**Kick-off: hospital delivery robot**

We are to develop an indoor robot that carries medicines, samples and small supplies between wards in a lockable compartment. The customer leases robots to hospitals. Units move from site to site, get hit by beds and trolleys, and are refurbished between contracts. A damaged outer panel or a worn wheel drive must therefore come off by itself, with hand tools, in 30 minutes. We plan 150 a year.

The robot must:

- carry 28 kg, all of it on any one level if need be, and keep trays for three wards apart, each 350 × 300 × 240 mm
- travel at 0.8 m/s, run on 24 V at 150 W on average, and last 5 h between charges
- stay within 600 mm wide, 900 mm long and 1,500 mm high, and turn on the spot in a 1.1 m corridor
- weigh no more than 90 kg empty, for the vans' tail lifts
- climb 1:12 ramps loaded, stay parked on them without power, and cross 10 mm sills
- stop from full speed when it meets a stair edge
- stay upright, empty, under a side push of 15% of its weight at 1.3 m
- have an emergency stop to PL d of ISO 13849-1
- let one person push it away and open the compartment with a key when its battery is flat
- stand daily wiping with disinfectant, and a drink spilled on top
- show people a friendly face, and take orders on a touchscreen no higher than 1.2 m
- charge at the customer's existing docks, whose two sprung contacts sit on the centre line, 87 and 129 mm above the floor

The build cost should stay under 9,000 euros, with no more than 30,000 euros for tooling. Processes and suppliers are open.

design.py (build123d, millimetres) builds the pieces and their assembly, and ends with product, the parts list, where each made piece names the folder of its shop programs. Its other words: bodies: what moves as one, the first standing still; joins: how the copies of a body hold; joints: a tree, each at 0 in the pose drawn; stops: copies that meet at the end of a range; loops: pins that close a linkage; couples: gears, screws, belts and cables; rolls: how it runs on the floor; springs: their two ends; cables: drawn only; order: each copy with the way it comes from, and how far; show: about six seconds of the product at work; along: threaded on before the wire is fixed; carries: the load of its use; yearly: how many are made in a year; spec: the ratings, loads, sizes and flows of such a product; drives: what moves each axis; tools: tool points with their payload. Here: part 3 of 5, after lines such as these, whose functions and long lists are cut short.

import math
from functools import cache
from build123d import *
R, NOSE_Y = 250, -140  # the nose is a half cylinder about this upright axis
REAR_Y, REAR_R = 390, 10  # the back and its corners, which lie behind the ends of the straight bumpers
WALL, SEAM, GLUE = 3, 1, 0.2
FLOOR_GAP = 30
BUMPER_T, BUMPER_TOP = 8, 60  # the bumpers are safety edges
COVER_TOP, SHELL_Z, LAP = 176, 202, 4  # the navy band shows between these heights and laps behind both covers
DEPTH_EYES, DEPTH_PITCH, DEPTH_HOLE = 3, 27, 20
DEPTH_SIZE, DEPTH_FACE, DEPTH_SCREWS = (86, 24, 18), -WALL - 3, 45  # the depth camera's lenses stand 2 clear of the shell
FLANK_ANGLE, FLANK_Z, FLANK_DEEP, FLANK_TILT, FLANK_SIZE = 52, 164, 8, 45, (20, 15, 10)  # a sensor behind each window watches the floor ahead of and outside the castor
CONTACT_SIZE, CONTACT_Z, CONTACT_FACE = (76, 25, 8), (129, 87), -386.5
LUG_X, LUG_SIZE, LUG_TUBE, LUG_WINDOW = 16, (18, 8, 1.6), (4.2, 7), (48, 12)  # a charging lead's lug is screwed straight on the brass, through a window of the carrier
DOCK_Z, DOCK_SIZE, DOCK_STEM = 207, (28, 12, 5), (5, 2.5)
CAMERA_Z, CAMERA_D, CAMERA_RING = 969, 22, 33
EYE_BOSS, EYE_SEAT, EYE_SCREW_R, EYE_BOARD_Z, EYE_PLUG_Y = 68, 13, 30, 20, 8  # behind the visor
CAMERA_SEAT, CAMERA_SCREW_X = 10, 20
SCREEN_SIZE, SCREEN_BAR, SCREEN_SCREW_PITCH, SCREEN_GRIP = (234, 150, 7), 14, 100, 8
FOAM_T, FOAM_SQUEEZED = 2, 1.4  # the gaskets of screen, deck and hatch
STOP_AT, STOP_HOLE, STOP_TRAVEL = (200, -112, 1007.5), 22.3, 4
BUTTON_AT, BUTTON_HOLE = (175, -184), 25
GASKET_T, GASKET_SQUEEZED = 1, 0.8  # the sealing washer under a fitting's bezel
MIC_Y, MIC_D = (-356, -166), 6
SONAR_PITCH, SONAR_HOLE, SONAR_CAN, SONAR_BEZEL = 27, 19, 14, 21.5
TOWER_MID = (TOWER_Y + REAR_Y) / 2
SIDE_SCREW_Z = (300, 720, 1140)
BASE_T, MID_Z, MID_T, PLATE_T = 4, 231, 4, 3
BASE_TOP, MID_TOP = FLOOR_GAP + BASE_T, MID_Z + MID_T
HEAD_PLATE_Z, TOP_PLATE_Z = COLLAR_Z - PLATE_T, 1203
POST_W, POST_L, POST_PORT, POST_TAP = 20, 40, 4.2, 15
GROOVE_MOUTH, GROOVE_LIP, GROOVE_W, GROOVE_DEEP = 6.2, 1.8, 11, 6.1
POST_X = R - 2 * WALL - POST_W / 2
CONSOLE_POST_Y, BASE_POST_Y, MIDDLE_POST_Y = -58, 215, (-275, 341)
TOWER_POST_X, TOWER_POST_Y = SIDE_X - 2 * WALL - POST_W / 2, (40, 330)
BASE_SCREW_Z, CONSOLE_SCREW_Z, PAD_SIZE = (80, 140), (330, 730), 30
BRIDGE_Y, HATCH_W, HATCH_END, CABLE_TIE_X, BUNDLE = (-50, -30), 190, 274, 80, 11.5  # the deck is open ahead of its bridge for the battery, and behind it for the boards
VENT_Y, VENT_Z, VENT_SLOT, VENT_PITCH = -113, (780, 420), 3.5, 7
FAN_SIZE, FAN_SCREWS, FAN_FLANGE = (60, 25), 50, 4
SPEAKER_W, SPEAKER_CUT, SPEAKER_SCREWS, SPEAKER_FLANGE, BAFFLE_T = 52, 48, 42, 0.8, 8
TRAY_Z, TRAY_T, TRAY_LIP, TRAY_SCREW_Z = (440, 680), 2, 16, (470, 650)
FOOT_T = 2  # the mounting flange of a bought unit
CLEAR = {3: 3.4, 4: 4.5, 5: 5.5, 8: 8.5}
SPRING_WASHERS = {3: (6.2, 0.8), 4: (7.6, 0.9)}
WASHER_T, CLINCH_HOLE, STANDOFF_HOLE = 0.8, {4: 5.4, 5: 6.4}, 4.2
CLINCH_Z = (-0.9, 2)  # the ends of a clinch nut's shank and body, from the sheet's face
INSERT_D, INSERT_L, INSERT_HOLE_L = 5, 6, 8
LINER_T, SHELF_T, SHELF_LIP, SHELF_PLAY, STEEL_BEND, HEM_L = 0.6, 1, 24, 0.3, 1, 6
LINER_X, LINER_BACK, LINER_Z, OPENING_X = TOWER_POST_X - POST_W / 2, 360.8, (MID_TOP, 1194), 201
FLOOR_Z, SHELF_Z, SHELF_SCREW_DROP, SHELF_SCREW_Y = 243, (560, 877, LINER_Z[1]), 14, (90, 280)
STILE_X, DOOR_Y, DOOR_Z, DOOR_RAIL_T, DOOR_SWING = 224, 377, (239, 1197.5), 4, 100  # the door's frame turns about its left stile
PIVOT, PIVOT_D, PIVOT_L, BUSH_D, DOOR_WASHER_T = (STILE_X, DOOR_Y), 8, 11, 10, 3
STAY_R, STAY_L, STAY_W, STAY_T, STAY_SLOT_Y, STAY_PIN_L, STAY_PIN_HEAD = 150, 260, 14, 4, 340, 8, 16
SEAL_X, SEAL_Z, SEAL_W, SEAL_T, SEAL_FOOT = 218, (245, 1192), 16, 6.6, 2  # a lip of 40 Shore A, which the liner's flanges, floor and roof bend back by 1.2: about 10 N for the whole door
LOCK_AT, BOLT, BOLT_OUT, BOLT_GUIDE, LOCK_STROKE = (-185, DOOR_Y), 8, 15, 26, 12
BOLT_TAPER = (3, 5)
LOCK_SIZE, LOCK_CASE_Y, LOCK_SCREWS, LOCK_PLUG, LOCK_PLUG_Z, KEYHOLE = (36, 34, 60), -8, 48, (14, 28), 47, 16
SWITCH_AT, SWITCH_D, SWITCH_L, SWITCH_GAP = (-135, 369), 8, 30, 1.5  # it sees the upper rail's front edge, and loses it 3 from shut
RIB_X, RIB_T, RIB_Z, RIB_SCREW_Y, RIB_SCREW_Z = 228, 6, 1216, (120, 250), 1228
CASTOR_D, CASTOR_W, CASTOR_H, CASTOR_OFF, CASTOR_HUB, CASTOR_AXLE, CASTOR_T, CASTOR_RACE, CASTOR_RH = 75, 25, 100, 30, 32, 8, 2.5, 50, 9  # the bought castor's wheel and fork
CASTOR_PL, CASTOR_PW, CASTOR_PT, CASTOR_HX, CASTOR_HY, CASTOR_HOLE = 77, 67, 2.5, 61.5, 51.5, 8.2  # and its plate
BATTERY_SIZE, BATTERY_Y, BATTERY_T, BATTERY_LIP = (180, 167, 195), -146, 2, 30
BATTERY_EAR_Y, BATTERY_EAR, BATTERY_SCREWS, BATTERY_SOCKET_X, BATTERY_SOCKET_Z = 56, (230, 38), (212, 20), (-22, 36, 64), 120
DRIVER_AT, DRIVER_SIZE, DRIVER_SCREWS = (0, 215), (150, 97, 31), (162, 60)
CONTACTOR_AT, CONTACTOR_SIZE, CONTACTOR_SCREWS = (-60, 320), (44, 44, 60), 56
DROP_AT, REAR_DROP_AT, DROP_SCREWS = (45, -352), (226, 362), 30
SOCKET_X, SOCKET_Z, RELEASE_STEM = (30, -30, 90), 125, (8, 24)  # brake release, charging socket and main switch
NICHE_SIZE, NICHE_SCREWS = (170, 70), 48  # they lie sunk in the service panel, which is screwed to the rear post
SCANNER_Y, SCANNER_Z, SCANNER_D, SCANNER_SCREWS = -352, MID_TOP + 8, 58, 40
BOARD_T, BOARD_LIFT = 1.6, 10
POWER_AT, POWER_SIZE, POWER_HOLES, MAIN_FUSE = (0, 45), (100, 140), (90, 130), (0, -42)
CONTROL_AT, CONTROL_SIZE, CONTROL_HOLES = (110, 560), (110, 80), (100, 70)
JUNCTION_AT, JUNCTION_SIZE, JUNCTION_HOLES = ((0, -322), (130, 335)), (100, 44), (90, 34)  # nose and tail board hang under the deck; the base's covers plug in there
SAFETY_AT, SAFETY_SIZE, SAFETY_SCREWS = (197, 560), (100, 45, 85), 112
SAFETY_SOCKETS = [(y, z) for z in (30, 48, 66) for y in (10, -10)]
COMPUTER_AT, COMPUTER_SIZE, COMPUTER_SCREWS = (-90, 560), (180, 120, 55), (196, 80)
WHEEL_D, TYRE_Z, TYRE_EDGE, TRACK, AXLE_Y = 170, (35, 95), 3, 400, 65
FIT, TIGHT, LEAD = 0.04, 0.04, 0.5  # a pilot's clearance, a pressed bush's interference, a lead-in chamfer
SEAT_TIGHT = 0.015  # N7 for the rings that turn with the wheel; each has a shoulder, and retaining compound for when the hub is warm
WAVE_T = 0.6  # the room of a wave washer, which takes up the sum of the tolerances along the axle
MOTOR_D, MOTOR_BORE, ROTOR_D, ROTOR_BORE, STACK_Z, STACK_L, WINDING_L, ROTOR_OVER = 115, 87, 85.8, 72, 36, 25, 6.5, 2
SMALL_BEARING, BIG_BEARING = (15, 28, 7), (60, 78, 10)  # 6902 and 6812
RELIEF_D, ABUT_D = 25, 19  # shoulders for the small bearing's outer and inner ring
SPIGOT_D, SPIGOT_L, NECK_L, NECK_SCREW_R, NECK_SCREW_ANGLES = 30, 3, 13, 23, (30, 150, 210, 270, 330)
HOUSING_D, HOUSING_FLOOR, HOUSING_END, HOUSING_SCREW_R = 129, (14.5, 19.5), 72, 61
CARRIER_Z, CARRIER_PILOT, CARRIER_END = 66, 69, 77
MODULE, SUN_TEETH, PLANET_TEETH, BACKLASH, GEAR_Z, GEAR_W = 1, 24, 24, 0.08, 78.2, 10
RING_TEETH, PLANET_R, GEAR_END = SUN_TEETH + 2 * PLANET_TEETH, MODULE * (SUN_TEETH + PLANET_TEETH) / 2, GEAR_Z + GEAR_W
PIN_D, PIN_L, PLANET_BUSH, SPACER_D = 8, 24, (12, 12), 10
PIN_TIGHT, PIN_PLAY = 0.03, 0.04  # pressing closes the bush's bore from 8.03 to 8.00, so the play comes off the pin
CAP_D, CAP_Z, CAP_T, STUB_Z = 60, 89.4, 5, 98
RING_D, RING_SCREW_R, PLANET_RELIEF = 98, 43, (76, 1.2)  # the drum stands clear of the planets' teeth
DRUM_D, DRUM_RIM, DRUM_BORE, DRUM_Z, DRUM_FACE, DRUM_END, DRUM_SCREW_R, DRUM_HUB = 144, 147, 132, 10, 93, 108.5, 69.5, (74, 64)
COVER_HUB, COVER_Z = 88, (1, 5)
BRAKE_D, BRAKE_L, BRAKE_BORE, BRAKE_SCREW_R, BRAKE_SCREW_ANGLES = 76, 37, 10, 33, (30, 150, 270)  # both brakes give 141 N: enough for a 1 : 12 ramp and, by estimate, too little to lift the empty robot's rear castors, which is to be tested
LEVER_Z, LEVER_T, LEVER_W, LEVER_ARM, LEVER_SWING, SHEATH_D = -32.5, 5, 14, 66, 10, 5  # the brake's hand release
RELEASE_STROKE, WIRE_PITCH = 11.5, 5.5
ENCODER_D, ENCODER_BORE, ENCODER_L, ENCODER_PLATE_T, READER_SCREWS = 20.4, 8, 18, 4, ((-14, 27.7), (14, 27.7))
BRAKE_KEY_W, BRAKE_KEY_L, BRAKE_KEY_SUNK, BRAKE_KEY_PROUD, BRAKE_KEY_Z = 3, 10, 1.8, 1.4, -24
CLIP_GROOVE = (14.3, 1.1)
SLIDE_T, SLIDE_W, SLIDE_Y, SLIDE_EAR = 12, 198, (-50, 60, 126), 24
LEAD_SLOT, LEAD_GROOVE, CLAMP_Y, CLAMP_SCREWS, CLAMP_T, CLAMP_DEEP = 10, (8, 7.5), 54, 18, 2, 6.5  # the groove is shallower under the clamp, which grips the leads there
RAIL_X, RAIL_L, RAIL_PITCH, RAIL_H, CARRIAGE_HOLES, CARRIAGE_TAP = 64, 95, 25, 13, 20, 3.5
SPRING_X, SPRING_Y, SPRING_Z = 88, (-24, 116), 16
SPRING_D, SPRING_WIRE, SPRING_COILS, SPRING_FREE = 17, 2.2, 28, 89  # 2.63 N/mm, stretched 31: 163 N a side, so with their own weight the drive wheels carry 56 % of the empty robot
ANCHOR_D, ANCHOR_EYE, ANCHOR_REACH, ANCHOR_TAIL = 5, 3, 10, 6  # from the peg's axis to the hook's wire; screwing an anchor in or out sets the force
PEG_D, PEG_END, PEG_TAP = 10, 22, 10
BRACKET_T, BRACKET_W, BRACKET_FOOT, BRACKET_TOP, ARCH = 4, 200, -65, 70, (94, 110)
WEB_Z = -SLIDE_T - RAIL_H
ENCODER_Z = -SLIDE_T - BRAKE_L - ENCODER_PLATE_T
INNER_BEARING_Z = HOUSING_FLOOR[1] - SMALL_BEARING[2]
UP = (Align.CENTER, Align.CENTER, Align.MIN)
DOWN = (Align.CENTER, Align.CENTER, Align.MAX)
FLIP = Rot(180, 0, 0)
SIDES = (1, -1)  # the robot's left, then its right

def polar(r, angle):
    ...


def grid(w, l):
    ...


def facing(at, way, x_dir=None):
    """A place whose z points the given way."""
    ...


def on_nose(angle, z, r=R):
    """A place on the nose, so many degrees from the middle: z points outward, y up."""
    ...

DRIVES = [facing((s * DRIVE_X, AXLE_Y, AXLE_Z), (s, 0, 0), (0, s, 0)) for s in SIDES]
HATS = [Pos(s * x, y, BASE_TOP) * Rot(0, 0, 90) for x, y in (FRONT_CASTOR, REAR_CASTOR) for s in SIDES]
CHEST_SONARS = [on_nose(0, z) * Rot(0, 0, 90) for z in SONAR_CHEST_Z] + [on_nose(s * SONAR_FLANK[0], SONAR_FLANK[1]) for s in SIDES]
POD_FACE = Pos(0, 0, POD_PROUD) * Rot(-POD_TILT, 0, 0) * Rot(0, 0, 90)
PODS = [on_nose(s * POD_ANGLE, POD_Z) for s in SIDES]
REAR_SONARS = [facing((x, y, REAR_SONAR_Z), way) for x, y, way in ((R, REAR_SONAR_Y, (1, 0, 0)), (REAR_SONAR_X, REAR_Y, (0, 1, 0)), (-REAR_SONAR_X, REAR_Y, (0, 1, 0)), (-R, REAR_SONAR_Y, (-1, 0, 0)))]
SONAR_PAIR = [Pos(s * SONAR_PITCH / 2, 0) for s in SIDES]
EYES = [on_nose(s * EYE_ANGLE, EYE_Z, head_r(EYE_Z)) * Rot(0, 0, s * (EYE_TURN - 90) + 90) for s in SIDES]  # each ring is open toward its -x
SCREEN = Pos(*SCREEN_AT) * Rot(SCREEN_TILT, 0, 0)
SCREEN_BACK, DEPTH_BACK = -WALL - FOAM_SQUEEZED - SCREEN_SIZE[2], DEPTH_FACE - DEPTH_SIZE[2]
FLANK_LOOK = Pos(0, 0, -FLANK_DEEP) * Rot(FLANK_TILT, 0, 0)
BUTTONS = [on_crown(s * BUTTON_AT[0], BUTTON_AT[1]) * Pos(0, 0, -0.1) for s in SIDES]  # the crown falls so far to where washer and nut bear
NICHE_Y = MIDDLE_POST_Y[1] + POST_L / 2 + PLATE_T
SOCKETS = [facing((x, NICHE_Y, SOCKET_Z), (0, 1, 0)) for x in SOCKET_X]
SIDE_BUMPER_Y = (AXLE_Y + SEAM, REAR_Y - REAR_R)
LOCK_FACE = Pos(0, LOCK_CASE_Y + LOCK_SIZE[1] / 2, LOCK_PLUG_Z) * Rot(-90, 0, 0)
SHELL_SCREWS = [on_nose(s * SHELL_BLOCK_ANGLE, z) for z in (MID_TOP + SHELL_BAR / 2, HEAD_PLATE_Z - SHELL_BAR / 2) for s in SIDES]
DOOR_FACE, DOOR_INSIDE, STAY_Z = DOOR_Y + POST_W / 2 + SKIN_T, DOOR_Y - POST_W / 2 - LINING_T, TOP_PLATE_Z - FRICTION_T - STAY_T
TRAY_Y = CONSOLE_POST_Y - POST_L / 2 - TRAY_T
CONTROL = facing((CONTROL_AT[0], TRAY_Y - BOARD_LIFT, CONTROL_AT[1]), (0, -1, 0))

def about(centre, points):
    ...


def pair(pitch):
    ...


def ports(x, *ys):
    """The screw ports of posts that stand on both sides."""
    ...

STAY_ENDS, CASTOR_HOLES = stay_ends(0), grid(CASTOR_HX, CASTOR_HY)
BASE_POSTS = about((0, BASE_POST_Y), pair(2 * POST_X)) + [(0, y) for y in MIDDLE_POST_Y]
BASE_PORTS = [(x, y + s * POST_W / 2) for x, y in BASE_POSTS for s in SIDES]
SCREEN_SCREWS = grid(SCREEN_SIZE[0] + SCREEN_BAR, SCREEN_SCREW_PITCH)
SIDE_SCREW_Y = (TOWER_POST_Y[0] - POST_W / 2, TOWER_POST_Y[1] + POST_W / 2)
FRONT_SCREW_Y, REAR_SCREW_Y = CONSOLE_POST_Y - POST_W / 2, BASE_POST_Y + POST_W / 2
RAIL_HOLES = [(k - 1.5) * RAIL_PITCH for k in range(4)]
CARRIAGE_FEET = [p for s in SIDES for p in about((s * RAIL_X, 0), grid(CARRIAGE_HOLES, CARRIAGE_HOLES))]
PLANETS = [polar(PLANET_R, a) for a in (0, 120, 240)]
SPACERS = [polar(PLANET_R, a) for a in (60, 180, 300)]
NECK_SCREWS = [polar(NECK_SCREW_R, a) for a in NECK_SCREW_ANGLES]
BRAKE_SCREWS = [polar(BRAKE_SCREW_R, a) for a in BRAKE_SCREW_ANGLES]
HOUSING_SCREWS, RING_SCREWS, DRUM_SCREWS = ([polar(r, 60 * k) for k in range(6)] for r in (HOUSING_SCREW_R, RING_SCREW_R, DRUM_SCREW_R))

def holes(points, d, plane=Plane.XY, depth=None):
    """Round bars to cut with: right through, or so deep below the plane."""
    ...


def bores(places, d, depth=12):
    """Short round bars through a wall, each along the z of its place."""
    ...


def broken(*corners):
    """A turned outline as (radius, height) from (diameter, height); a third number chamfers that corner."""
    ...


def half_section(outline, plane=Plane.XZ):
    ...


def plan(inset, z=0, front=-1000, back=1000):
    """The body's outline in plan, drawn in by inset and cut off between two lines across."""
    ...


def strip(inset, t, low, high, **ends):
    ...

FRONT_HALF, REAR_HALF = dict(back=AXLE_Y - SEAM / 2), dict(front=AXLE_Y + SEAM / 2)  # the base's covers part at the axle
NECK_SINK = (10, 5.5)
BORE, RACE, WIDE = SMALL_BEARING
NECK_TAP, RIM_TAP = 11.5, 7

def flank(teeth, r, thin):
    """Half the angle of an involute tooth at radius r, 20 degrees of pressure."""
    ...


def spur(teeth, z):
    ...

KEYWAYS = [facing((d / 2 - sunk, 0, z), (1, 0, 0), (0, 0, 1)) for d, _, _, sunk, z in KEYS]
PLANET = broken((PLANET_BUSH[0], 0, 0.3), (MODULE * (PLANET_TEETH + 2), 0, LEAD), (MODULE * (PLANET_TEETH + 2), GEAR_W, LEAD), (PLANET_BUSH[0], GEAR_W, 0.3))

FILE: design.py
def make_planet():  # the teeth of sun, planets and ring get 5 g of lithium EP grease, NLGI 2, before the drum goes on
    with BuildPart() as planet:
        revolve(half_section(PLANET), Axis.Z)
        extrude(spur(PLANET_TEETH, 0), GEAR_W, dir=(0, 0, 1), mode=Mode.INTERSECT)
    return planet.part


PIN_SEAT = CARRIER_END - CARRIER_PILOT
PIN = broken((0, 0), (PIN_D + PIN_TIGHT, 0, LEAD), (PIN_D + PIN_TIGHT, PIN_SEAT), (PIN_D - PIN_PLAY, PIN_SEAT), (PIN_D - PIN_PLAY, PIN_L, LEAD), (0, PIN_L))


def make_planet_pin():  # pressed in the carrier; the planet runs on its thinner part
    with BuildPart() as pin:
        revolve(half_section(PIN), Axis.Z)
    return pin.part


def ring_teeth():
    """The outline of the ring gear's bore, with a tooth on +x."""
    pitch, step = MODULE * RING_TEETH / 2, 360 / RING_TEETH
    radii = (pitch - MODULE, pitch, pitch + 1.25 * MODULE)
    return [polar(r, (k + 0.5) * step + s * flank(RING_TEETH, r, -BACKLASH)) for k in range(RING_TEETH) for s in (-1, 1) for r in radii[::-s]]


RING_BORE = MODULE * (RING_TEETH - 2) - 0.1
RING = broken((RING_BORE, 0, 1), (RING_D - FIT, 0, LEAD), (RING_D - FIT, GEAR_W, LEAD), (RING_BORE, GEAR_W, 1))  # the teeth's ends lead the planets in


def make_ring_gear():
    with BuildPart() as ring:
        revolve(half_section(RING), Axis.Z)
        extrude(half_section(ring_teeth(), Plane.XY), GEAR_W, dir=(0, 0, 1), mode=Mode.SUBTRACT)
        add(holes(RING_SCREWS, 4), mode=Mode.SUBTRACT)
    return ring.part


CARRIER = broken((RACE, CARRIER_Z, LEAD), (RACE + 8, CARRIER_Z), (RACE + 8, CARRIER_PILOT), (MOTOR_D, CARRIER_PILOT, LEAD), (MOTOR_D, HOUSING_END), (HOUSING_D, HOUSING_END),
                 (HOUSING_D, CARRIER_END, LEAD), (RELIEF_D, CARRIER_END), (RELIEF_D, CARRIER_Z + WIDE), (RACE, CARRIER_Z + WIDE))


def make_planet_carrier():  # it is the motor's end shield too
    with BuildPart() as carrier:
        revolve(half_section(CARRIER), Axis.Z)
        add(holes(HOUSING_SCREWS, CLEAR[3]) + holes(PLANETS, PIN_D) + holes(SPACERS, 5), mode=Mode.SUBTRACT)
    return carrier.part

STUB = broken((0, CAP_Z), (CAP_D, CAP_Z, LEAD), (CAP_D, CAP_Z + CAP_T, LEAD), (ABUT_D, CAP_Z + CAP_T), (ABUT_D, STUB_Z - WAVE_T), (BORE - 0.01, STUB_Z - WAVE_T), (BORE - 0.01, STUB_Z + WIDE, LEAD), (0, STUB_Z + WIDE))


def make_stub_axle():
    with BuildPart() as stub:
        revolve(half_section(STUB), Axis.Z)
        add(holes(PLANETS, PIN_D) + holes(SPACERS, CLEAR[5]), mode=Mode.SUBTRACT)
    return stub.part


SPACER = broken((CLEAR[5], 0), (SPACER_D, 0, 0.3), (SPACER_D, CAP_Z - CARRIER_END, 0.3), (CLEAR[5], CAP_Z - CARRIER_END))


def make_carrier_spacer():
    with BuildPart() as spacer:
        revolve(half_section(SPACER), Axis.Z)
    return spacer.part


DRUM = broken((DRUM_BORE, DRUM_Z, LEAD), (DRUM_RIM, DRUM_Z, LEAD), (DRUM_RIM, TYRE_Z[0]), (DRUM_D, TYRE_Z[0]), (DRUM_D, DRUM_FACE, 1), (DRUM_HUB[0], DRUM_FACE), (DRUM_HUB[0], DRUM_END, 5), (0, DRUM_END),
              (0, STUB_Z + WIDE + 1), (RELIEF_D, STUB_Z + WIDE + 1), (RELIEF_D, STUB_Z + WIDE), (RACE - SEAT_TIGHT, STUB_Z + WIDE), (RACE - SEAT_TIGHT, STUB_Z, LEAD), (DRUM_HUB[1], STUB_Z),
              (DRUM_HUB[1], GEAR_END + PLANET_RELIEF[1]), (PLANET_RELIEF[0], GEAR_END + PLANET_RELIEF[1]), (PLANET_RELIEF[0], GEAR_END), (RING_D, GEAR_END), (RING_D, GEAR_END - 3, LEAD), (DRUM_BORE, GEAR_END - 3))


def make_wheel_drum():
    with BuildPart() as drum:
        revolve(half_section(DRUM), Axis.Z)
        add(holes(RING_SCREWS, CLEAR[4]) + holes(DRUM_SCREWS, 3, Plane.XY.offset(DRUM_Z + RIM_TAP), RIM_TAP), mode=Mode.SUBTRACT)
    return drum.part


WHEEL_COVER = broken((BIG_BEARING[1] - 4, COVER_Z[0]), (COVER_HUB, COVER_Z[0], LEAD), (COVER_HUB, COVER_Z[1]), (DRUM_RIM, COVER_Z[1], LEAD), (DRUM_RIM, DRUM_Z), (DRUM_BORE - FIT, DRUM_Z),
                     (DRUM_BORE - FIT, NECK_L, LEAD), (BIG_BEARING[1] - SEAT_TIGHT, NECK_L, LEAD), (BIG_BEARING[1] - SEAT_TIGHT, NECK_L - BIG_BEARING[2]), (BIG_BEARING[1] - 4, NECK_L - BIG_BEARING[2]))


def make_wheel_cover():
    with BuildPart() as cover:
        revolve(half_section(WHEEL_COVER), Axis.Z)
        add(holes(DRUM_SCREWS, CLEAR[3]), mode=Mode.SUBTRACT)
    return cover.part


def make_tyre():
    with BuildPart() as tyre:
        Cylinder(WHEEL_D / 2, TYRE_Z[1] - TYRE_Z[0])
        fillet(tyre.edges().filter_by(GeomType.CIRCLE), TYRE_EDGE)
        Hole((DRUM_D + 0.1) / 2)  # a gap for the bond
    return tyre.part


def make_encoder_plate():  # the sheath of the release cable bears on its tongue
    with BuildPart() as plate:
        with BuildSketch():
            Circle(BRAKE_D / 2)
            with Locations((0, LEVER_ARM / 2)):
                SlotCenterToCenter(LEVER_ARM, LEVER_W + 2, rotation=90)
            Circle(RELIEF_D / 2, mode=Mode.SUBTRACT)
        extrude(amount=ENCODER_PLATE_T)
        add(holes(BRAKE_SCREWS + [(0, LEVER_ARM)], CLEAR[4]) + holes(READER_SCREWS, 3), mode=Mode.SUBTRACT)
    return plate.part


# ---- Circuit boards, bare
def board(size, pitch):
    with BuildPart() as part:
        with BuildSketch():
            RectangleRounded(*size, 3)
        extrude(amount=BOARD_T)
        add(holes(grid(*pitch), 3.2), mode=Mode.SUBTRACT)
    return part.part


def make_power_board():
    return board(POWER_SIZE, POWER_HOLES)


def make_control_board():
    return board(CONTROL_SIZE, CONTROL_HOLES)


def make_nose_board():
    return board(JUNCTION_SIZE, JUNCTION_HOLES)


def make_tail_board():
    return board(JUNCTION_SIZE, JUNCTION_HOLES)


def make_eye_board():
    with BuildPart() as part:
        Cylinder(EYE_BOSS / 2, BOARD_T, align=UP)
        add(holes([(0, s * EYE_SCREW_R) for s in SIDES], 2.7), mode=Mode.SUBTRACT)
    return part.part


# ---- Standard parts
def screw(d, length, head, height, key, domed):
    with BuildPart() as part:
        revolve(half_section([(0, -length), (0.38 * d, -length), (d / 2, 0.12 * d - length), (d / 2, 0), (head / 2, 0),
                              *([(head / 2, 0.15 * height), (0.42 * head, 0.6 * height), (0.25 * head, height)] if domed else [(head / 2, 0.9 * height), (0.45 * head, height)]), (0, height)]), Axis.Z)
        with BuildSketch(Plane.XY.offset(height)):
            RegularPolygon(key / 2, 6, major_radius=False)
        extrude(amount=-0.55 * height, mode=Mode.SUBTRACT)
    return part.part


@cache
def make_cap_screw(d, length):
    return screw(d, length, {3: 5.5, 4: 7, 5: 8.5}[d], d, {3: 2.5, 4: 3, 5: 4}[d], False)


@cache
def make_button_screw(d, length):
    return screw(d, length, min(1.9 * d, 14), 0.55 * d, {3: 2, 4: 2.5, 5: 3, 8: 5}[d], True)


@cache
def make_tapping_screw(length):
    with BuildPart() as part:
        revolve(half_section([(0, -length), (0.2, -length), (1.1, 1.8 - length), (1.1, 0), (2.1, 0), (2.1, 1), (1.4, 1.8), (0, 1.8)]), Axis.Z)
    return part.part


@cache
def sleeve(bore, d, low, high, edge=0):
    with BuildPart() as part:
        revolve(half_section(broken((bore, low), (d, low, edge) if edge else (d, low), (d, high, edge) if edge else (d, high), (bore, high))), Axis.Z)
    return part.part


def raceway(bore, outer, wide, play=0):
    """The inner ring's outside, with the deep groove that the balls run in."""
    return [(bore + rise * (outer - bore) + play, at * wide) for rise, at in ((0.32, 0), (0.32, 0.3), (0.2, 0.43), (0.2, 0.57), (0.32, 0.7), (0.32, 1))]


def make_inner_ring(bore, outer, wide):
    with BuildPart() as ring:
        revolve(half_section(broken((bore, wide), (bore, 0), *raceway(bore, outer, wide))), Axis.Z)
    return ring.part


def make_outer_ring(bore, outer, wide):  # with balls and seals
    with BuildPart() as ring:
        revolve(half_section(broken((outer, wide, 0.3), (outer, 0, 0.3), *raceway(bore, outer, wide, 0.1))), Axis.Z)
    return ring.part


def make_planet_bush():
    return sleeve(PIN_D + 0.03, PLANET_BUSH[0] + TIGHT, 0, PLANET_BUSH[1], 0.4)


def make_set_screw():
    return sleeve(0, 3, -4, 0, 0.35)


def make_insert():
    return sleeve(4, INSERT_D, -INSERT_L, 0)


@cache
def make_lock_nut(d):
    flats, steel, high = {3: (5.5, 2.4, 4), 4: (7, 3.2, 5), 8: (13, 6.8, 9.2)}[d]
    with BuildPart() as nut:
        with BuildSketch():
            RegularPolygon(flats / 2, 6, major_radius=False)
        extrude(amount=steel)
        with Locations((0, 0, steel)):
            Cone(0.47 * flats, 0.4 * flats, high - steel, align=UP)
        Hole(d / 2)
    return nut.part


@cache
def make_clinch_nut(d):
    shank, body, (low, high) = CLINCH_HOLE[d], {4: 7.9, 5: 8.7}[d], CLINCH_Z
    with BuildPart() as nut:
        revolve(half_section(broken((d, low), (shank, low), (shank, 0), (body, 0), (body, high), (d, high))), Axis.Z)
    return nut.part


def make_switch_nut():
    with BuildPart() as nut:
        with BuildSketch():
            RegularPolygon(6.5, 6, major_radius=False)
            Circle(SWITCH_D / 2, mode=Mode.SUBTRACT)
        extrude(amount=4)
    return nut.part


def make_spring_anchor():  # a stud with a flat eye; z = 0 is the peg's axis
    with BuildPart() as anchor:
        add(sleeve(0, ANCHOR_D, -ANCHOR_TAIL, ANCHOR_REACH + 4, LEAD))
        with Locations(*[(s * ANCHOR_D / 2, 0, PEG_D / 2 + 0.5) for s in SIDES]):
            Box(ANCHOR_D / 2, ANCHOR_D, ANCHOR_REACH, align=UP, mode=Mode.SUBTRACT)
        add(holes([(0, ANCHOR_REACH + (SPRING_WIRE - ANCHOR_EYE) / 2 + 0.15)], ANCHOR_EYE, Plane.YZ), mode=Mode.SUBTRACT)
    return anchor.part


def make_washer():
    return sleeve(4.3, 9, 0, WASHER_T)


def make_spring_washer(d):  # pressed flat
    return sleeve(d + 0.1, SPRING_WASHERS[d][0], 0, SPRING_WASHERS[d][1])


def make_lug():  # a copper tube, pressed flat at one end; the wire leaves along x
    (length, w, t), (d, tube) = LUG_SIZE, LUG_TUBE
    with BuildPart() as lug:
        with BuildSketch():
            Circle(w / 2)
            Rectangle(length - w / 2 - tube, d, align=(Align.MIN, Align.CENTER))
            Circle(4.3 / 2, mode=Mode.SUBTRACT)
        extrude(amount=t)
        with BuildSketch(Plane.YZ.offset(length - w / 2)):
            with Locations((0, d / 2)):
                Circle(d / 2)
                Circle((d - t) / 2, mode=Mode.SUBTRACT)
        extrude(amount=-tube)
    return lug.part


def make_wave_washer(bore, d):
    return sleeve(bore, d, -WAVE_T, 0)


def make_cable_tie():  # round the deck's bridge and the cables under it
    span, t = BRIDGE_Y[1] - BRIDGE_Y[0], 1.2
    with BuildPart() as tie:
        with BuildSketch(Plane.YZ):
            with Locations((0, (MID_T - BUNDLE) / 2)):
                RectangleRounded(span + 2 * t, MID_T + BUNDLE + 2 * t, t)
                Rectangle(span, MID_T + BUNDLE, mode=Mode.SUBTRACT)
        extrude(amount=1.8, both=True)
        with Locations((0, span / 2 + t, -BUNDLE / 2)):
            Box(6.5, 4.5, 6.5, align=(Align.CENTER, Align.MIN, Align.CENTER))
    return tie.part


def make_key(w, length):
    with BuildPart() as key:
        with BuildSketch():
            SlotOverall(length, w)
        extrude(amount=w)
    return key.part


def make_circlip():
    with BuildPart() as clip:
        with BuildSketch():
            with Locations((0, 0.4)):
                Circle(CLIP_GROOVE[0] / 2 + 1.8)
            with Locations((0, -8.2)):
                RectangleRounded(10, 4, 1)
            Circle(CLIP_GROOVE[0] / 2, mode=Mode.SUBTRACT)
            Rectangle(3.3, BORE, align=(Align.CENTER, Align.MAX), mode=Mode.SUBTRACT)
        extrude(amount=1)
    return clip.part


def make_slot_nut():  # z = 0 is the post's face; the groove runs along y
    with BuildPart() as nut:
        extrude(half_section([(s * x, z) for s in SIDES for x, z in [(2.9, -0.4), (2.9, -GROOVE_LIP), (4.9, -GROOVE_LIP), (4.9, -3.3), (3.1, -5.2)][::s]]), 5, both=True)
        Cylinder(2, POST_W, mode=Mode.SUBTRACT)
    return nut.part


def make_standoff(d, length, stud, flats):
    with BuildPart() as standoff:
        with BuildSketch():
            RegularPolygon(flats / 2, 6, major_radius=False)
        extrude(amount=length)
        Cylinder(d / 2, stud, align=DOWN)
        add(holes([(0, 0)], d, Plane.XY.offset(length), 7), mode=Mode.SUBTRACT)
    return standoff.part


def make_grommet(hole, lip, barb):
    with BuildPart() as grommet:
        revolve(half_section(broken((hole - 6, -2), (hole - 1, -2), (barb, 0), (hole, 0), (hole, MID_T), (lip, MID_T), (lip, MID_T + 2, 1), (hole - 6, MID_T + 2))), Axis.Z)
    return grommet.part


def make_door_bush():
    with BuildPart() as bush:
        revolve(half_section(broken((PIVOT_D, -4.5), (BUSH_D + TIGHT, -4.5, 0.3), (BUSH_D + TIGHT, 0), (15, 0), (15, 1), (PIVOT_D, 1))), Axis.Z)
    return bush.part


# ---- Bought units of the running gear
def make_stator():
    with BuildPart() as stator:
        add(sleeve(MOTOR_BORE, MOTOR_D, 0, STACK_L))
        with PolarLocations(MOTOR_BORE / 2, 24):
            Box(2.4, 1.2, STACK_L, align=UP, mode=Mode.SUBTRACT)
    return stator.part


def make_windings():
    with BuildPart() as windings:
        add([sleeve(MOTOR_BORE + 2.6, MOTOR_D - 5.6, z, z + WINDING_L, 1.5) for z in (-WINDING_L, STACK_L)])
        with Locations((0, 0, -WINDING_L), (0, 0, STACK_L + WINDING_L)):
            with PolarLocations(50, 24, 7.5):
                Box(14, 1.3, 1.5 * WINDING_L, mode=Mode.SUBTRACT)
    return windings.part


def make_hall_board():
    with BuildPart() as hall:
        add(sleeve(MOTOR_BORE + 1, MOTOR_D - 10, -WINDING_L - 1.2, -WINDING_L))
        Box(MOTOR_D, MOTOR_D, MOTOR_D, align=(Align.CENTER, Align.MAX, Align.CENTER), mode=Mode.SUBTRACT)
        with Locations((0, 48, -WINDING_L)):
            Box(14, 8, 8.5, align=DOWN)  # where the phase wires and the Hall cable begin
    return hall.part


def make_rotor():
    with BuildPart() as rotor:
        add(sleeve(ROTOR_BORE, ROTOR_D, -ROTOR_OVER, STACK_L + ROTOR_OVER))
        with PolarLocations(ROTOR_D / 2, 28):
            Box(7.5, 0.5, 4 * STACK_L, mode=Mode.SUBTRACT)
    return rotor.part


BRAKE_FLANGE, BRAKE_DISC, BRAKE_HUB = 5, 5.5, (18, 14)
LEVER_PINS = [Pos(s * BRAKE_D / 2, 0) * Rot(0, 90, 0) for s in SIDES]


def make_brake_body():  # flange, spacer sleeves, armature and coil
    with BuildPart() as body:
        add([sleeve(BRAKE_HUB[0] + 1, BRAKE_D, -BRAKE_FLANGE, 0), sleeve(BRAKE_HUB[0] + 1, BRAKE_D, -BRAKE_L, -BRAKE_FLANGE - BRAKE_DISC, 0.8)])
        add(holes(BRAKE_SCREWS, 7, depth=BRAKE_L / 2))
        add(holes(BRAKE_SCREWS, 4.3), mode=Mode.SUBTRACT)
        add(bores([Pos(0, 0, LEVER_Z + SLIDE_T) * pin for pin in LEVER_PINS], 4.1, 5.1), mode=Mode.SUBTRACT)
    return body.part


def make_brake_lever():  # a yoke on two pins; drawn back, it lifts the armature off the disc
    r = BRAKE_D / 2 + 2
    with BuildPart() as lever:
        with BuildSketch():
            Circle(r + 6)
            with Locations((0, LEVER_ARM / 2)):
                SlotCenterToCenter(LEVER_ARM, LEVER_W, rotation=90)
            Circle(r, mode=Mode.SUBTRACT)
            with Locations((0, -LEVER_T)):
                Rectangle(2 * BRAKE_D, BRAKE_D, align=(Align.CENTER, Align.MAX), mode=Mode.SUBTRACT)
        extrude(amount=LEVER_T / 2, both=True)
        add(bores(LEVER_PINS, 4, 5))
        add(holes([(0, LEVER_ARM)], 2), mode=Mode.SUBTRACT)
    return lever.part


def make_brake_disc():
    with BuildPart() as disc:
        add([sleeve(BRAKE_BORE, 57, -BRAKE_FLANGE - BRAKE_DISC, -BRAKE_FLANGE), sleeve(BRAKE_BORE, BRAKE_HUB[0], -BRAKE_FLANGE - BRAKE_HUB[1], -BRAKE_FLANGE)])
        Box(BRAKE_BORE / 2 + BRAKE_KEY_PROUD, BRAKE_KEY_W, BRAKE_L, align=(Align.MIN, Align.CENTER, Align.MAX), mode=Mode.SUBTRACT)
    return disc.part


ENCODER_SET = facing((ENCODER_BORE / 2 + 4, 0, -14), (1, 0, 0))


def make_encoder_ring():
    with BuildPart() as ring:
        add([sleeve(ENCODER_BORE, ENCODER_D, -10, 0), sleeve(ENCODER_BORE, 15, -ENCODER_L, 0, LEAD)])
        with Locations(ENCODER_SET):
            Cylinder(1.5, 12, mode=Mode.SUBTRACT)
    return ring.part


def make_encoder_reader():
    with BuildPart() as reader:
        with BuildSketch():
            with Locations((0, ENCODER_D / 2 + 0.5)):
                RectangleRounded(35, 25, 1.5, align=(Align.CENTER, Align.MIN))
        extrude(amount=-10)
        add(holes(READER_SCREWS, CLEAR[3]) + holes(READER_SCREWS, 5.8, Plane.XY.offset(-6.5), 4), mode=Mode.SUBTRACT)
    return reader.part


def rail_section(play):
    return half_section([(s * (x + play), -z) for s in SIDES for x, z in [(6, 0), (6, 3.6), (5, 4.6), (5, 5.4), (6, 6.4), (6, 8 + play)][::s]])


def make_rail():
    with BuildPart() as rail:
        extrude(rail_section(0), RAIL_L / 2, both=True)
        add(holes([(0, y) for y in RAIL_HOLES], 3.5) + holes([(0, y) for y in RAIL_HOLES], 6, Plane.XY.offset(-3.5), 5), mode=Mode.SUBTRACT)
    return rail.part


def make_carriage():
    with BuildPart() as carriage:
        with Locations((0, 0, -3)):
            Box(27, 32.4, RAIL_H - 3, align=DOWN)
            Box(26, 45.4, RAIL_H - 3.5, align=DOWN)
        extrude(rail_section(0.05), RAIL_L / 2, both=True, mode=Mode.SUBTRACT)
        add(holes(grid(CARRIAGE_HOLES, CARRIAGE_HOLES), 3, Plane.XY.offset(CARRIAGE_TAP - RAIL_H), CARRIAGE_TAP), mode=Mode.SUBTRACT)
    return carriage.part


def make_castor_plate():
    with BuildPart() as plate:
        with Locations((0, 0, -CASTOR_PT / 2)):
            Box(CASTOR_PL, CASTOR_PW, CASTOR_PT)
        fillet(plate.edges().filter_by(Axis.Z), 2.5 * CASTOR_PT)
        with GridLocations(CASTOR_HX, CASTOR_HY, 2, 2):
            Hole(CASTOR_HOLE / 2)
        with Locations((0, 0, -CASTOR_PT)):  # upper ball race
            Cone(0.36 * CASTOR_RACE, 0.46 * CASTOR_RACE, 0.45 * CASTOR_RH, rotation=(180, 0, 0), align=(Align.CENTER, Align.CENTER, Align.MIN))
        floor = CASTOR_PT + CASTOR_RH + CASTOR_T
        with Locations((0, 0, -floor / 2 - 0.2)):  # king pin, riveted under the fork
            Cylinder(CASTOR_AXLE / 2 + 1, floor + 0.4 - CASTOR_PT)
        with Locations((0, 0, -floor - 0.2)):
            Cone(0.8 * CASTOR_AXLE + 1, 0.6 * CASTOR_AXLE, 0.3 * CASTOR_AXLE, rotation=(180, 0, 0), align=(Align.CENTER, Align.CENTER, Align.MIN))
        Cylinder(0.8 * CASTOR_AXLE, CASTOR_PT, mode=Mode.SUBTRACT)  # the pin's head lies sunk in the plate
    return plate.part


def make_castor_fork():
    top, axle = -CASTOR_PT - CASTOR_RH, CASTOR_D / 2 - CASTOR_H
    with BuildPart() as fork:
        with BuildSketch(Plane.YZ):  # bent sheet: a crown and two legs
            with Locations((0, top - CASTOR_H)):
                RectangleRounded(CASTOR_HUB + 2 * CASTOR_T, 2 * CASTOR_H, 2.5 * CASTOR_T)
                RectangleRounded(CASTOR_HUB, 2 * CASTOR_H - 2 * CASTOR_T, 1.5 * CASTOR_T, mode=Mode.SUBTRACT)
        extrude(amount=2 * CASTOR_D, both=True)
        with BuildSketch(Plane.XZ):  # outline from the side
            with Locations((-CASTOR_OFF, axle)):
                Circle(1.3 * CASTOR_AXLE)
            with Locations((0, top - CASTOR_RH / 2)):
                Rectangle(CASTOR_RACE, CASTOR_RH)
            make_hull()
        extrude(amount=CASTOR_D, both=True, mode=Mode.INTERSECT)
        with Locations((0, 0, top)):  # lower ball race
            Cone(CASTOR_RACE / 2, 0.46 * CASTOR_RACE, 0.5 * CASTOR_RH, align=(Align.CENTER, Align.CENTER, Align.MIN))
        with Locations((0, 0, top)):
            Cylinder(CASTOR_AXLE / 2 + 1.1, 3 * CASTOR_RH, mode=Mode.SUBTRACT)
        with Locations(Location((-CASTOR_OFF, 0, axle), (90, 0, 0))):
            Cylinder(CASTOR_AXLE / 2, CASTOR_HUB + 2 * CASTOR_T + 1.6 * CASTOR_AXLE)
        for side in (-1, 1):  # bolt head and nut
            with BuildSketch(Plane((-CASTOR_OFF, side * (CASTOR_HUB / 2 + CASTOR_T), axle), (1, 0, 0), (0, side, 0))):
                RegularPolygon(0.8 * CASTOR_AXLE, 6, major_radius=False)
            extrude(amount=0.65 * CASTOR_AXLE)
    return fork.part


def make_castor_wheel():
    with BuildPart() as wheel:
        with Locations(Location((-CASTOR_OFF, 0, CASTOR_D / 2 - CASTOR_H), (90, 0, 0))):
            Cylinder(CASTOR_D / 2, CASTOR_W)
        fillet(wheel.edges().filter_by(GeomType.CIRCLE), 0.16 * CASTOR_W)
        for side in (-1, 1):
            with Locations(Location((-CASTOR_OFF, side * CASTOR_W / 2, CASTOR_D / 2 - CASTOR_H), (90, 0, 0))):
                Cylinder(0.38 * CASTOR_D, 0.06 * CASTOR_W, mode=Mode.SUBTRACT)  # the rim lies in from the tread
                Cylinder(0.33 * CASTOR_D, 0.6 * CASTOR_W, mode=Mode.SUBTRACT)
        with Locations(Location((-CASTOR_OFF, 0, CASTOR_D / 2 - CASTOR_H), (90, 0, 0))):
            Cylinder(0.9 * CASTOR_AXLE + 2, CASTOR_HUB - 0.4)
            Cylinder(CASTOR_AXLE / 2 + 0.1, 2 * CASTOR_HUB, mode=Mode.SUBTRACT)
    return wheel.part


# ---- Bought electrics
def cased(size, feet=(), d=4, radius=3):
    """A unit in its case, with a foot flange that reaches its screws."""
    with BuildPart() as unit:
        with BuildSketch():
            RectangleRounded(*size[:2], radius)
        extrude(amount=size[2])
        if feet:
            with BuildSketch():
                RectangleRounded(2 * max(x for x, _ in feet) + 2.5 * d, size[1], radius)
            extrude(amount=FOOT_T)
            add(holes(feet, CLEAR[d]), mode=Mode.SUBTRACT)
    return unit.part


def make_battery():
    with BuildPart() as battery:
        add(cased(BATTERY_SIZE, radius=6))
        fillet(battery.edges().group_by(Axis.Z)[0] + battery.edges().group_by(Axis.Z)[-1], 3)
        with Locations(*[(x, BATTERY_SIZE[1] / 2, BATTERY_SOCKET_Z) for x in BATTERY_SOCKET_X]):
            Box(16, 16, 18)  # keyed sockets for the power, the main switch and CAN
        with BuildSketch(Plane.XY.offset(BATTERY_SIZE[2])):
            RectangleRounded(110, 70, 10)
        extrude(amount=-35, mode=Mode.SUBTRACT)
        with Locations((0, 0, BATTERY_SIZE[2] - 7)):
            Cylinder(6, 112, rotation=(0, 90, 0))  # its carrying handle lies in a well
    return battery.part


def make_motor_driver():
    with BuildPart() as driver:
        add(cased(DRIVER_SIZE, grid(*DRIVER_SCREWS)))
        with Locations((0, 0, DRIVER_SIZE[2])):
            with GridLocations(8, 0, 17, 1):
                Box(4, DRIVER_SIZE[1] - 20, 8, mode=Mode.SUBTRACT)  # fins
        with Locations((0, -DRIVER_SIZE[1] / 2, 16)):
            with GridLocations(16, 0, 9, 1):
                Box(13, 6, 12)  # keyed sockets
    return driver.part


def make_contactor():
    with BuildPart() as contactor:
        add(cased(CONTACTOR_SIZE, pair(CONTACTOR_SCREWS), radius=8))
        with Locations((0, 0, CONTACTOR_SIZE[2])):
            with GridLocations(22, 0, 2, 1):
                Box(14, 24, 12)  # shrouded terminals
    return contactor.part


def make_computer():
    with BuildPart() as computer:
        add(cased(COMPUTER_SIZE, grid(*COMPUTER_SCREWS)))
        with Locations((0, 0, COMPUTER_SIZE[2])):
            with GridLocations(10, 0, 17, 1):
                Box(6, COMPUTER_SIZE[1], 24, mode=Mode.SUBTRACT)  # fins
        with Locations((0, 0, 22)):
            with GridLocations(20, COMPUTER_SIZE[1], 8, 2):
                Box(14, 4, 9)  # sockets
    return computer.part


def make_safety_controller():
    with BuildPart() as controller:
        add(cased(SAFETY_SIZE, pair(SAFETY_SCREWS)))
        with Locations(*[(s * SAFETY_SIZE[0] / 2, y, z) for s in SIDES for y, z in SAFETY_SOCKETS]):
            Box(4, 12, 14)  # keyed sockets
    return controller.part


def make_scanner():
    with BuildPart() as scanner:
        add(cased((SCANNER_D + 2, SCANNER_D + 2, 25), radius=8))
        revolve(half_section(broken((0, 0), (SCANNER_D, 0), (SCANNER_D, 32), (SCANNER_D - 3, 62), (SCANNER_D - 3, 72, 3), (0, 72))), Axis.Z)
        add(holes(pair(SCANNER_SCREWS), 3, Plane.XY.offset(6), 6), mode=Mode.SUBTRACT)
    return scanner.part


def make_drop_sensor():
    return cased((20, 18, 14), pair(DROP_SCREWS), 3)


def make_flank_sensor():
    return cased(FLANK_SIZE, radius=2)


def make_sonar():
    with BuildPart() as sonar:
        with BuildSketch(Plane.XY.offset(-8)):
            RectangleRounded(SONAR_PITCH + 19, 17, 3)
        extrude(amount=-8)
        with Locations(*SONAR_PAIR):
            Cylinder(SONAR_CAN / 2, 8, align=DOWN)
            add(sleeve(SONAR_CAN - 7, SONAR_CAN - 4, -0.5, 0), mode=Mode.SUBTRACT)  # a ring round the diaphragm
    return sonar.part


def make_sonar_sleeve():  # silicone, 3 % under the transducer and 2 % over the hole
    bore, seat = SONAR_CAN - 0.4, SONAR_HOLE + 0.4
    with BuildPart() as part:
        revolve(half_section(broken((bore, -5), (seat, -5, LEAD), (seat, 0), (SONAR_BEZEL, 0), (SONAR_BEZEL, 1.5, 0.7), (SONAR_CAN + 3, 1.5), (bore, 0))), Axis.Z)
    return part.part


def make_depth_camera():
    with BuildPart() as camera:
        with BuildSketch(Plane.XY.offset(DEPTH_FACE)):
            RectangleRounded(*DEPTH_SIZE[:2], 8)
        extrude(amount=-DEPTH_SIZE[2])
        with Locations((0, 0, DEPTH_FACE)):
            with GridLocations(DEPTH_PITCH, 0, DEPTH_EYES, 1):
                Cylinder(DEPTH_HOLE / 2 + 0.5, 1, align=UP)
        add(holes(pair(DEPTH_SCREWS), 3, Plane.XY.offset(DEPTH_BACK + 6), 6), mode=Mode.SUBTRACT)
    return camera.part


def make_camera():
    with BuildPart() as camera:
        with BuildSketch(Plane.XY.offset(-CAMERA_SEAT - 2)):
            RectangleRounded(2 * CAMERA_SCREW_X + 8, 26, 3)
        extrude(amount=-2)
        with Locations((0, 0, -0.5)):
            Cylinder(CAMERA_D / 2 - 0.3, 24, align=DOWN)
        add(holes(pair(2 * CAMERA_SCREW_X), 2.5), mode=Mode.SUBTRACT)
    return camera.part


def make_dock_receiver():
    with BuildPart() as receiver:
        with BuildSketch():
            Ellipse(DOCK_SIZE[0] / 2, DOCK_SIZE[1] / 2)
        with BuildSketch(Plane.XY.offset(DOCK_SIZE[2])):
            Ellipse(DOCK_SIZE[0] / 2 - 4, DOCK_SIZE[1] / 2 - 2)
        loft()
        with BuildSketch(Plane.XY.offset(DOCK_SIZE[2])):  # its window
            SlotOverall(DOCK_SIZE[0] / 2, 3)
        extrude(amount=-1.5, mode=Mode.SUBTRACT)
        with Locations((0, DOCK_STEM[1], 1)):
            Cylinder(DOCK_STEM[0] / 2 - 0.1, 11, align=DOWN)
    return receiver.part


def make_screen():
    with BuildPart() as screen:
        with BuildSketch(Plane.XY.offset(SCREEN_BACK)):
            RectangleRounded(*SCREEN_SIZE[:2], 4)
        extrude(amount=SCREEN_SIZE[2])
        with Locations((0, 20, SCREEN_BACK)):
            Box(120, 70, 13, align=DOWN)  # its controller
    return screen.part


def make_front_bumper():  # a hollow rubber strip with two conductors inside, which touch when it is pressed
    with BuildPart() as edge:
        extrude(plan(-BUMPER_T, FLOOR_GAP), BUMPER_TOP - FLOOR_GAP, dir=(0, 0, 1))
        fillet(edge.edges().group_by(Axis.Z)[0] + edge.edges().group_by(Axis.Z)[-1], BUMPER_T / 2)
        add(strip(-BUMPER_T - 1, BUMPER_T + 1, 0, COVER_TOP, **FRONT_HALF), mode=Mode.INTERSECT)
    return edge.part


REAR_BUMPER_L, SIDE_BUMPER_L = 2 * (R - REAR_R), SIDE_BUMPER_Y[1] - SIDE_BUMPER_Y[0]


def make_straight_bumper(length):  # the same strip; it is not bent round the rear corners, where it would close
    with BuildPart() as edge:
        Box(length, BUMPER_TOP - FLOOR_GAP, BUMPER_T, align=UP)
        fillet(edge.edges().filter_by(Axis.X).group_by(Axis.Z)[-1], BUMPER_T / 2)
    return edge.part


def make_stop_body():
    with BuildPart() as body:
        revolve(half_section(broken((0, -22), (22, -22), (22, 0), (32, 0), (32, 12, 1), (24.2, 12), (24.2, 3), (0, 3))), Axis.Z)
        with Locations((0, 0, -22)):
            Box(15, 15, 18, align=DOWN)  # two contacts
    return body.part


def make_stop_head():
    with BuildPart() as head:
        revolve(half_section(broken((0, 7), (24, 7), (24, 16), (34, 16), (40, 19), (40, 24, 1.5), (0, 25))), Axis.Z)
    return head.part


def make_gasket(d):
    return sleeve(d, d + 8, 0, GASKET_T)


def make_panel_nut(d):
    with BuildPart() as nut:
        with BuildSketch(Plane.XY.offset(-WALL)):
            RegularPolygon(d / 2 + 2.5, 8, major_radius=False)
            Circle(d / 2, mode=Mode.SUBTRACT)
        extrude(amount=-4)
    return nut.part


def make_panel_fitting(well):
    """The barrel of a button, reader or socket, with a well of this diameter in its head."""
    with BuildPart() as fitting:
        revolve(half_section(broken((0, -26), (BUTTON_HOLE - 1, -26), (BUTTON_HOLE - 1, 0), (33, 0), (33, 0.8), (well + 3, 2.2), (well, 2.2), (well - 1, 0.8), (0, 1.2))), Axis.Z)
    return fitting.part


def make_release_control():
    with BuildPart() as control:
        add(make_panel_fitting(20))
        add(holes([(0, 0)], RELEASE_STEM[0] + 0.1, Plane.XY.offset(3), RELEASE_STEM[1] + 3) + holes(pair(WIRE_PITCH), 2), mode=Mode.SUBTRACT)
    return control.part


def make_release_knob():  # pulled out and given a turn, it holds both brakes open
    d, length = RELEASE_STEM
    with BuildPart() as knob:
        revolve(half_section(broken((0, -length), (d, -length, LEAD), (d, 14), (32, 15), (32, 21, 1.5), (0, 21))), Axis.Z)
    return knob.part


def make_microphone():
    return sleeve(0, MIC_D - 0.1, -5, -1.5)


def make_fan():
    side, deep = FAN_SIZE
    with BuildPart() as fan:
        with BuildSketch(Plane.XY, Plane.XY.offset(deep - FAN_FLANGE)):
            RectangleRounded(side, side, 5)
        extrude(amount=FAN_FLANGE)
        Cylinder(side / 2 - 0.2, deep, align=UP)
        add(sleeve(31, 57, 0, deep) + holes(grid(FAN_SCREWS, FAN_SCREWS), 4.3), mode=Mode.SUBTRACT)
        with Locations((0, 0, deep / 2)):
            with PolarLocations(21.5, 7):
                Box(14.6, 18, 1, rotation=(55, 0, 0))
    return fan.part


def make_speaker():
    with BuildPart() as speaker:
        add(cased((SPEAKER_W, SPEAKER_W, SPEAKER_FLANGE), radius=5))
        revolve(half_section(broken((0, 0), (SPEAKER_CUT - 1, 0), (SPEAKER_CUT - 2, 19), (40, 19), (40, 33, LEAD), (0, 33))), Axis.Z)
        Cone(SPEAKER_CUT / 2 - 2, 8, 15, align=UP, mode=Mode.SUBTRACT)
        add(holes(grid(SPEAKER_SCREWS, SPEAKER_SCREWS), CLEAR[3]), mode=Mode.SUBTRACT)
    return speaker.part


def make_lock_body():
    with BuildPart() as lock:
        with Locations((0, LOCK_CASE_Y)):
            add(cased(LOCK_SIZE, pair(LOCK_SCREWS), 3, 2))
        Box(BOLT + 0.2, BOLT + 0.2, BOLT_GUIDE + LOCK_STROKE, align=UP, mode=Mode.SUBTRACT)
        add(holes([(0, 0)], LOCK_PLUG[0] + 0.1, Plane(LOCK_FACE), LOCK_PLUG[1]), mode=Mode.SUBTRACT)
    return lock.part


def make_lock_cylinder():  # a quarter turn of its key lifts the bolt by a cam inside the lock
    d, length = LOCK_PLUG
    with BuildPart() as cylinder:
        add(sleeve(0, d, -length, 0, LEAD))
        Box(2.2, 8, length - 4, align=DOWN, mode=Mode.SUBTRACT)
    return cylinder.part

def make_lock_bolt():  # a deadbolt, square toward the outside; the taper on its inner side draws the door onto its seal
    tip, (across, high) = -PLATE_T - BOLT_OUT, BOLT_TAPER
    with BuildPart() as bolt:
        extrude(half_section([(-BOLT / 2, tip + high), (across - BOLT / 2, tip), (BOLT / 2, tip), (BOLT / 2, BOLT_GUIDE), (-BOLT / 2, BOLT_GUIDE)], Plane.YZ), BOLT / 2, both=True)
    return bolt.part


def make_door_switch():
    return sleeve(0, SWITCH_D, 0, SWITCH_L, LEAD)


# ---- Where each copy stands
HERE = [Location()]
ABOVE, BELOW, AHEAD, BEHIND, LEFT, RIGHT = [0, 0, 1], [0, 0, -1], [0, -1, 0], [0, 1, 0], [1, 0, 0], [-1, 0, 0]


def down(points, z):
    """Places on a level face: a screw there points down."""
    return [Pos(x, y, z) for x, y in points]


def up(points, z):
    return [at * FLIP for at in down(points, z)]


def flanks(x, ys, zs, way=1):
    """Places on both sides, left first, that look outward or (-1) inward."""
    return [facing((s * x, y, z), (way * s, 0, 0)) for s in SIDES for y in ys for z in zs]


def across(y, points, way):
    return [facing((x, y, z), (0, way, 0)) for x, z in points]


def on(places, *locals):
    return [place * at for place in places for at in locals]


def raised(places, z):
    return on(places, Pos(0, 0, z))


RAILS = down(pair(2 * RAIL_X), -SLIDE_T)
STOP_PEGS, SPRING_PEGS = (about((0, y), pair(2 * SPRING_X)) for y in SPRING_Y)
LOWER_ANCHORS, UPPER_ANCHORS = (on(down(pegs, SPRING_Z), Rot(turn, 0, 0)) for pegs, turn in ((STOP_PEGS, -90), (SPRING_PEGS, 90)))
ROTOR_BEARINGS = [Pos(0, 0, INNER_BEARING_Z), Pos(0, 0, CARRIER_Z)]
BIG_SEAT, STUB_SEAT, MOTOR, BRAKE, ENCODER = ([Pos(0, 0, z)] for z in (NECK_L - BIG_BEARING[2], STUB_Z, STACK_Z, -SLIDE_T, ENCODER_Z))
IN_DRIVE = {  # a drive's pieces, by the body that carries them
    "frame": {"Drive bracket": HERE, "Carriage": RAILS, "Carriage washer": up(CARRIAGE_FEET, WEB_Z - BRACKET_T), "Carriage screw": up(CARRIAGE_FEET, WEB_Z - BRACKET_T - WASHER_T),
              "Stop peg": down(STOP_PEGS, 0), "Stop peg screw": up(STOP_PEGS, WEB_Z - BRACKET_T), "Lower anchor": LOWER_ANCHORS, "Spring": raised(LOWER_ANCHORS, ANCHOR_REACH)},
    "slide": {"Slide plate": HERE, "Rail": RAILS, "Rail screw": on(RAILS, *up([(0, y) for y in RAIL_HOLES], -3.5)), "Spring peg": down(SPRING_PEGS, 0), "Spring peg screw": up(SPRING_PEGS, -SLIDE_T),
              "Upper anchor": UPPER_ANCHORS, "Lead clamp": [Pos(0, CLAMP_Y, -SLIDE_T - CLAMP_T)], "Lead clamp screw": up(about((0, CLAMP_Y), pair(CLAMP_SCREWS)), -SLIDE_T - CLAMP_T),
              "Motor housing": HERE, "Neck screw": up(NECK_SCREWS, NECK_SINK[1] - SLIDE_T), "Motor stator": MOTOR, "Motor windings": MOTOR, "Motor Hall board": MOTOR,
              "Rotor bearing outer ring": ROTOR_BEARINGS, "Wheel bearing inner ring": BIG_SEAT, "Stub bearing inner ring": STUB_SEAT, "Rotor wave washer": ROTOR_BEARINGS[:1], "Stub wave washer": STUB_SEAT,
              "Planet carrier": HERE, "Carrier screw": down(HOUSING_SCREWS, CARRIER_END), "Planet pin": down(PLANETS, CARRIER_PILOT), "Carrier spacer": down(SPACERS, CARRIER_END),
              "Stub axle": HERE, "Stub screw": down(SPACERS, CAP_Z + CAP_T), "Brake body": BRAKE, "Brake screw": up(BRAKE_SCREWS, ENCODER_Z),
              "Encoder plate": ENCODER, "Encoder reader": ENCODER, "Reader screw": up(READER_SCREWS, ENCODER_Z - 6.5)},
    "lever": {"Brake lever": [Pos(0, 0, LEVER_Z)]},
    "rotor": {"Rotor shaft": HERE, "Rotor hub": HERE, "Motor rotor": MOTOR, "Key": KEYWAYS[:1], "Brake key": KEYWAYS[1:], "Circlip": [Pos(0, 0, INNER_BEARING_Z - 1)], "Rotor bearing inner ring": ROTOR_BEARINGS,
              "Brake disc": BRAKE, "Encoder ring": ENCODER, "Encoder set screw": on(ENCODER, ENCODER_SET)},
    "planets": {"Planet": on(down(PLANETS, GEAR_Z), Rot(0, 0, 180 / PLANET_TEETH)), "Planet bush": down(PLANETS, GEAR_Z - 1)},
    "wheel": {"Wheel drum": HERE, "Wheel cover": HERE, "Wheel cover screw": up(DRUM_SCREWS, COVER_Z[1]), "Ring gear": [Pos(0, 0, GEAR_Z)], "Ring gear screw": down(RING_SCREWS, DRUM_FACE),
              "Tyre": [Pos(0, 0, sum(TYRE_Z) / 2)], "Wheel bearing outer ring": BIG_SEAT, "Stub bearing outer ring": STUB_SEAT}}

POST_FACE, TOP_FACE = POST_X + POST_W / 2, TOP_PLATE_Z + PLATE_T
FRONT_PADS, REAR_PADS = (flanks(POST_FACE, [y], BASE_SCREW_Z) for y in (FRONT_SCREW_Y, REAR_SCREW_Y))
CONSOLE_PADS = flanks(POST_FACE, [FRONT_SCREW_Y], CONSOLE_SCREW_Z)
TRAY_NUTS = across(TRAY_Y + TRAY_T, [(s * POST_X, z) for s in SIDES for z in TRAY_SCREW_Z], -1)
NICHE_NUTS = across(NICHE_Y - PLATE_T, [(0, SOCKET_Z + s * NICHE_SCREWS / 2) for s in SIDES], 1)
SIDE_NUTS = flanks(TOWER_POST_X + POST_W / 2, SIDE_SCREW_Y, SIDE_SCREW_Z)
LIP_X, LID_Z = LINER_X - LINER_T - SHELF_T, FLOOR_Z + SHELF_T + FOAM_SQUEEZED
FAN, BAFFLE = flanks(R - WALL, [VENT_Y], VENT_Z[:1], -1)
SPEAKER, FAN_HOLES, SPEAKER_HOLES = BAFFLE * Pos(0, 0, BAFFLE_T), grid(FAN_SCREWS, FAN_SCREWS), grid(SPEAKER_SCREWS, SPEAKER_SCREWS)
SONARS = CHEST_SONARS + on(PODS, POD_FACE) + REAR_SONARS
CONTROL_POSTS = on([CONTROL], *down(grid(*CONTROL_HOLES), -BOARD_LIFT - TRAY_T))
BATTERY = Pos(0, BATTERY_Y, BASE_TOP + BATTERY_T)
CASTOR_PLATES = raised(HATS, CASTOR_H - BASE_TOP)
SEAL_MID = sum(SEAL_Z) / 2
DOOR_PINS, STAY_PINS = up([PIVOT], DOOR_Z[0]) + down([PIVOT], DOOR_Z[1]), up(STAY_ENDS[:1], STAY_Z) + down(STAY_ENDS[1:], STAY_Z + STAY_T)
STAY = facing((*STAY_ENDS[0], STAY_Z), (0, 0, 1), Vector(STAY_ENDS[1]) - Vector(STAY_ENDS[0]))
SWITCH, STOP_SEAT = Pos(*SWITCH_AT, DOOR_Z[1] + SWITCH_GAP), Pos(*STOP_AT)
RELEASE, CHARGE_SOCKET, MAIN_SWITCH, POWER_BUTTON, BADGE_READER, STOP = raised([*SOCKETS, *BUTTONS, STOP_SEAT], GASKET_SQUEEZED)
CONTACTS = across(CONTACT_FACE + CONTACT_SIZE[2], [(0, z) for z in CONTACT_Z], 1)
LUGS = on(CONTACTS, Pos(LUG_X, 0) * Rot(0, 0, 180))
EYE_BOARDS = raised(EYES, -EYE_BOARD_Z - BOARD_T)
FLANK_SEATS = [on_nose(s * FLANK_ANGLE, FLANK_Z, R - WALL) for s in SIDES]
FLANK_SENSORS, SCREEN_INSERTS = on(FLANK_SEATS, FLANK_LOOK * FLIP), on([SCREEN], *up(SCREEN_SCREWS, SCREEN_BACK))
HALF_TURN = Pos(0, 2 * TOWER_MID) * Rot(0, 0, 180)
WASHED = {"Cover": raised(FRONT_PADS + REAR_PADS + CONSOLE_PADS, 2 * WALL), "Side panel": raised(SIDE_NUTS, 2 * WALL), "Shell": SHELL_SCREWS, "Tray": raised(TRAY_NUTS, TRAY_T),
          "Rib": flanks(RIB_X + RIB_T, RIB_SCREW_Y, [RIB_SCREW_Z])}  # screws with a washer
PLACES = {name: on(DRIVES, *places) for pieces in IN_DRIVE.values() for name, places in pieces.items()} | {
    **{f"{name} washer": seats for name, seats in WASHED.items()}, **{f"{name} screw": raised(seats, WASHER_T) for name, seats in WASHED.items()},
    "Base post": down(BASE_POSTS, BASE_TOP), "Console post": down(about((0, CONSOLE_POST_Y), pair(2 * POST_X)), BASE_TOP),
    "Tower post": [Pos(s * TOWER_POST_X, y, MID_TOP) * Rot(0, 0, turn) for s in SIDES for y, turn in zip(TOWER_POST_Y, (0, 180))],
    "Base post screw": up(ports(POST_X, CONSOLE_POST_Y) + BASE_PORTS, FLOOR_GAP), "Deck post screw": down(BASE_PORTS, MID_TOP),
    "Tower foot screw": up(ports(TOWER_POST_X, *TOWER_POST_Y), MID_Z), "Top plate screw": down(ports(TOWER_POST_X, *TOWER_POST_Y), TOP_FACE),
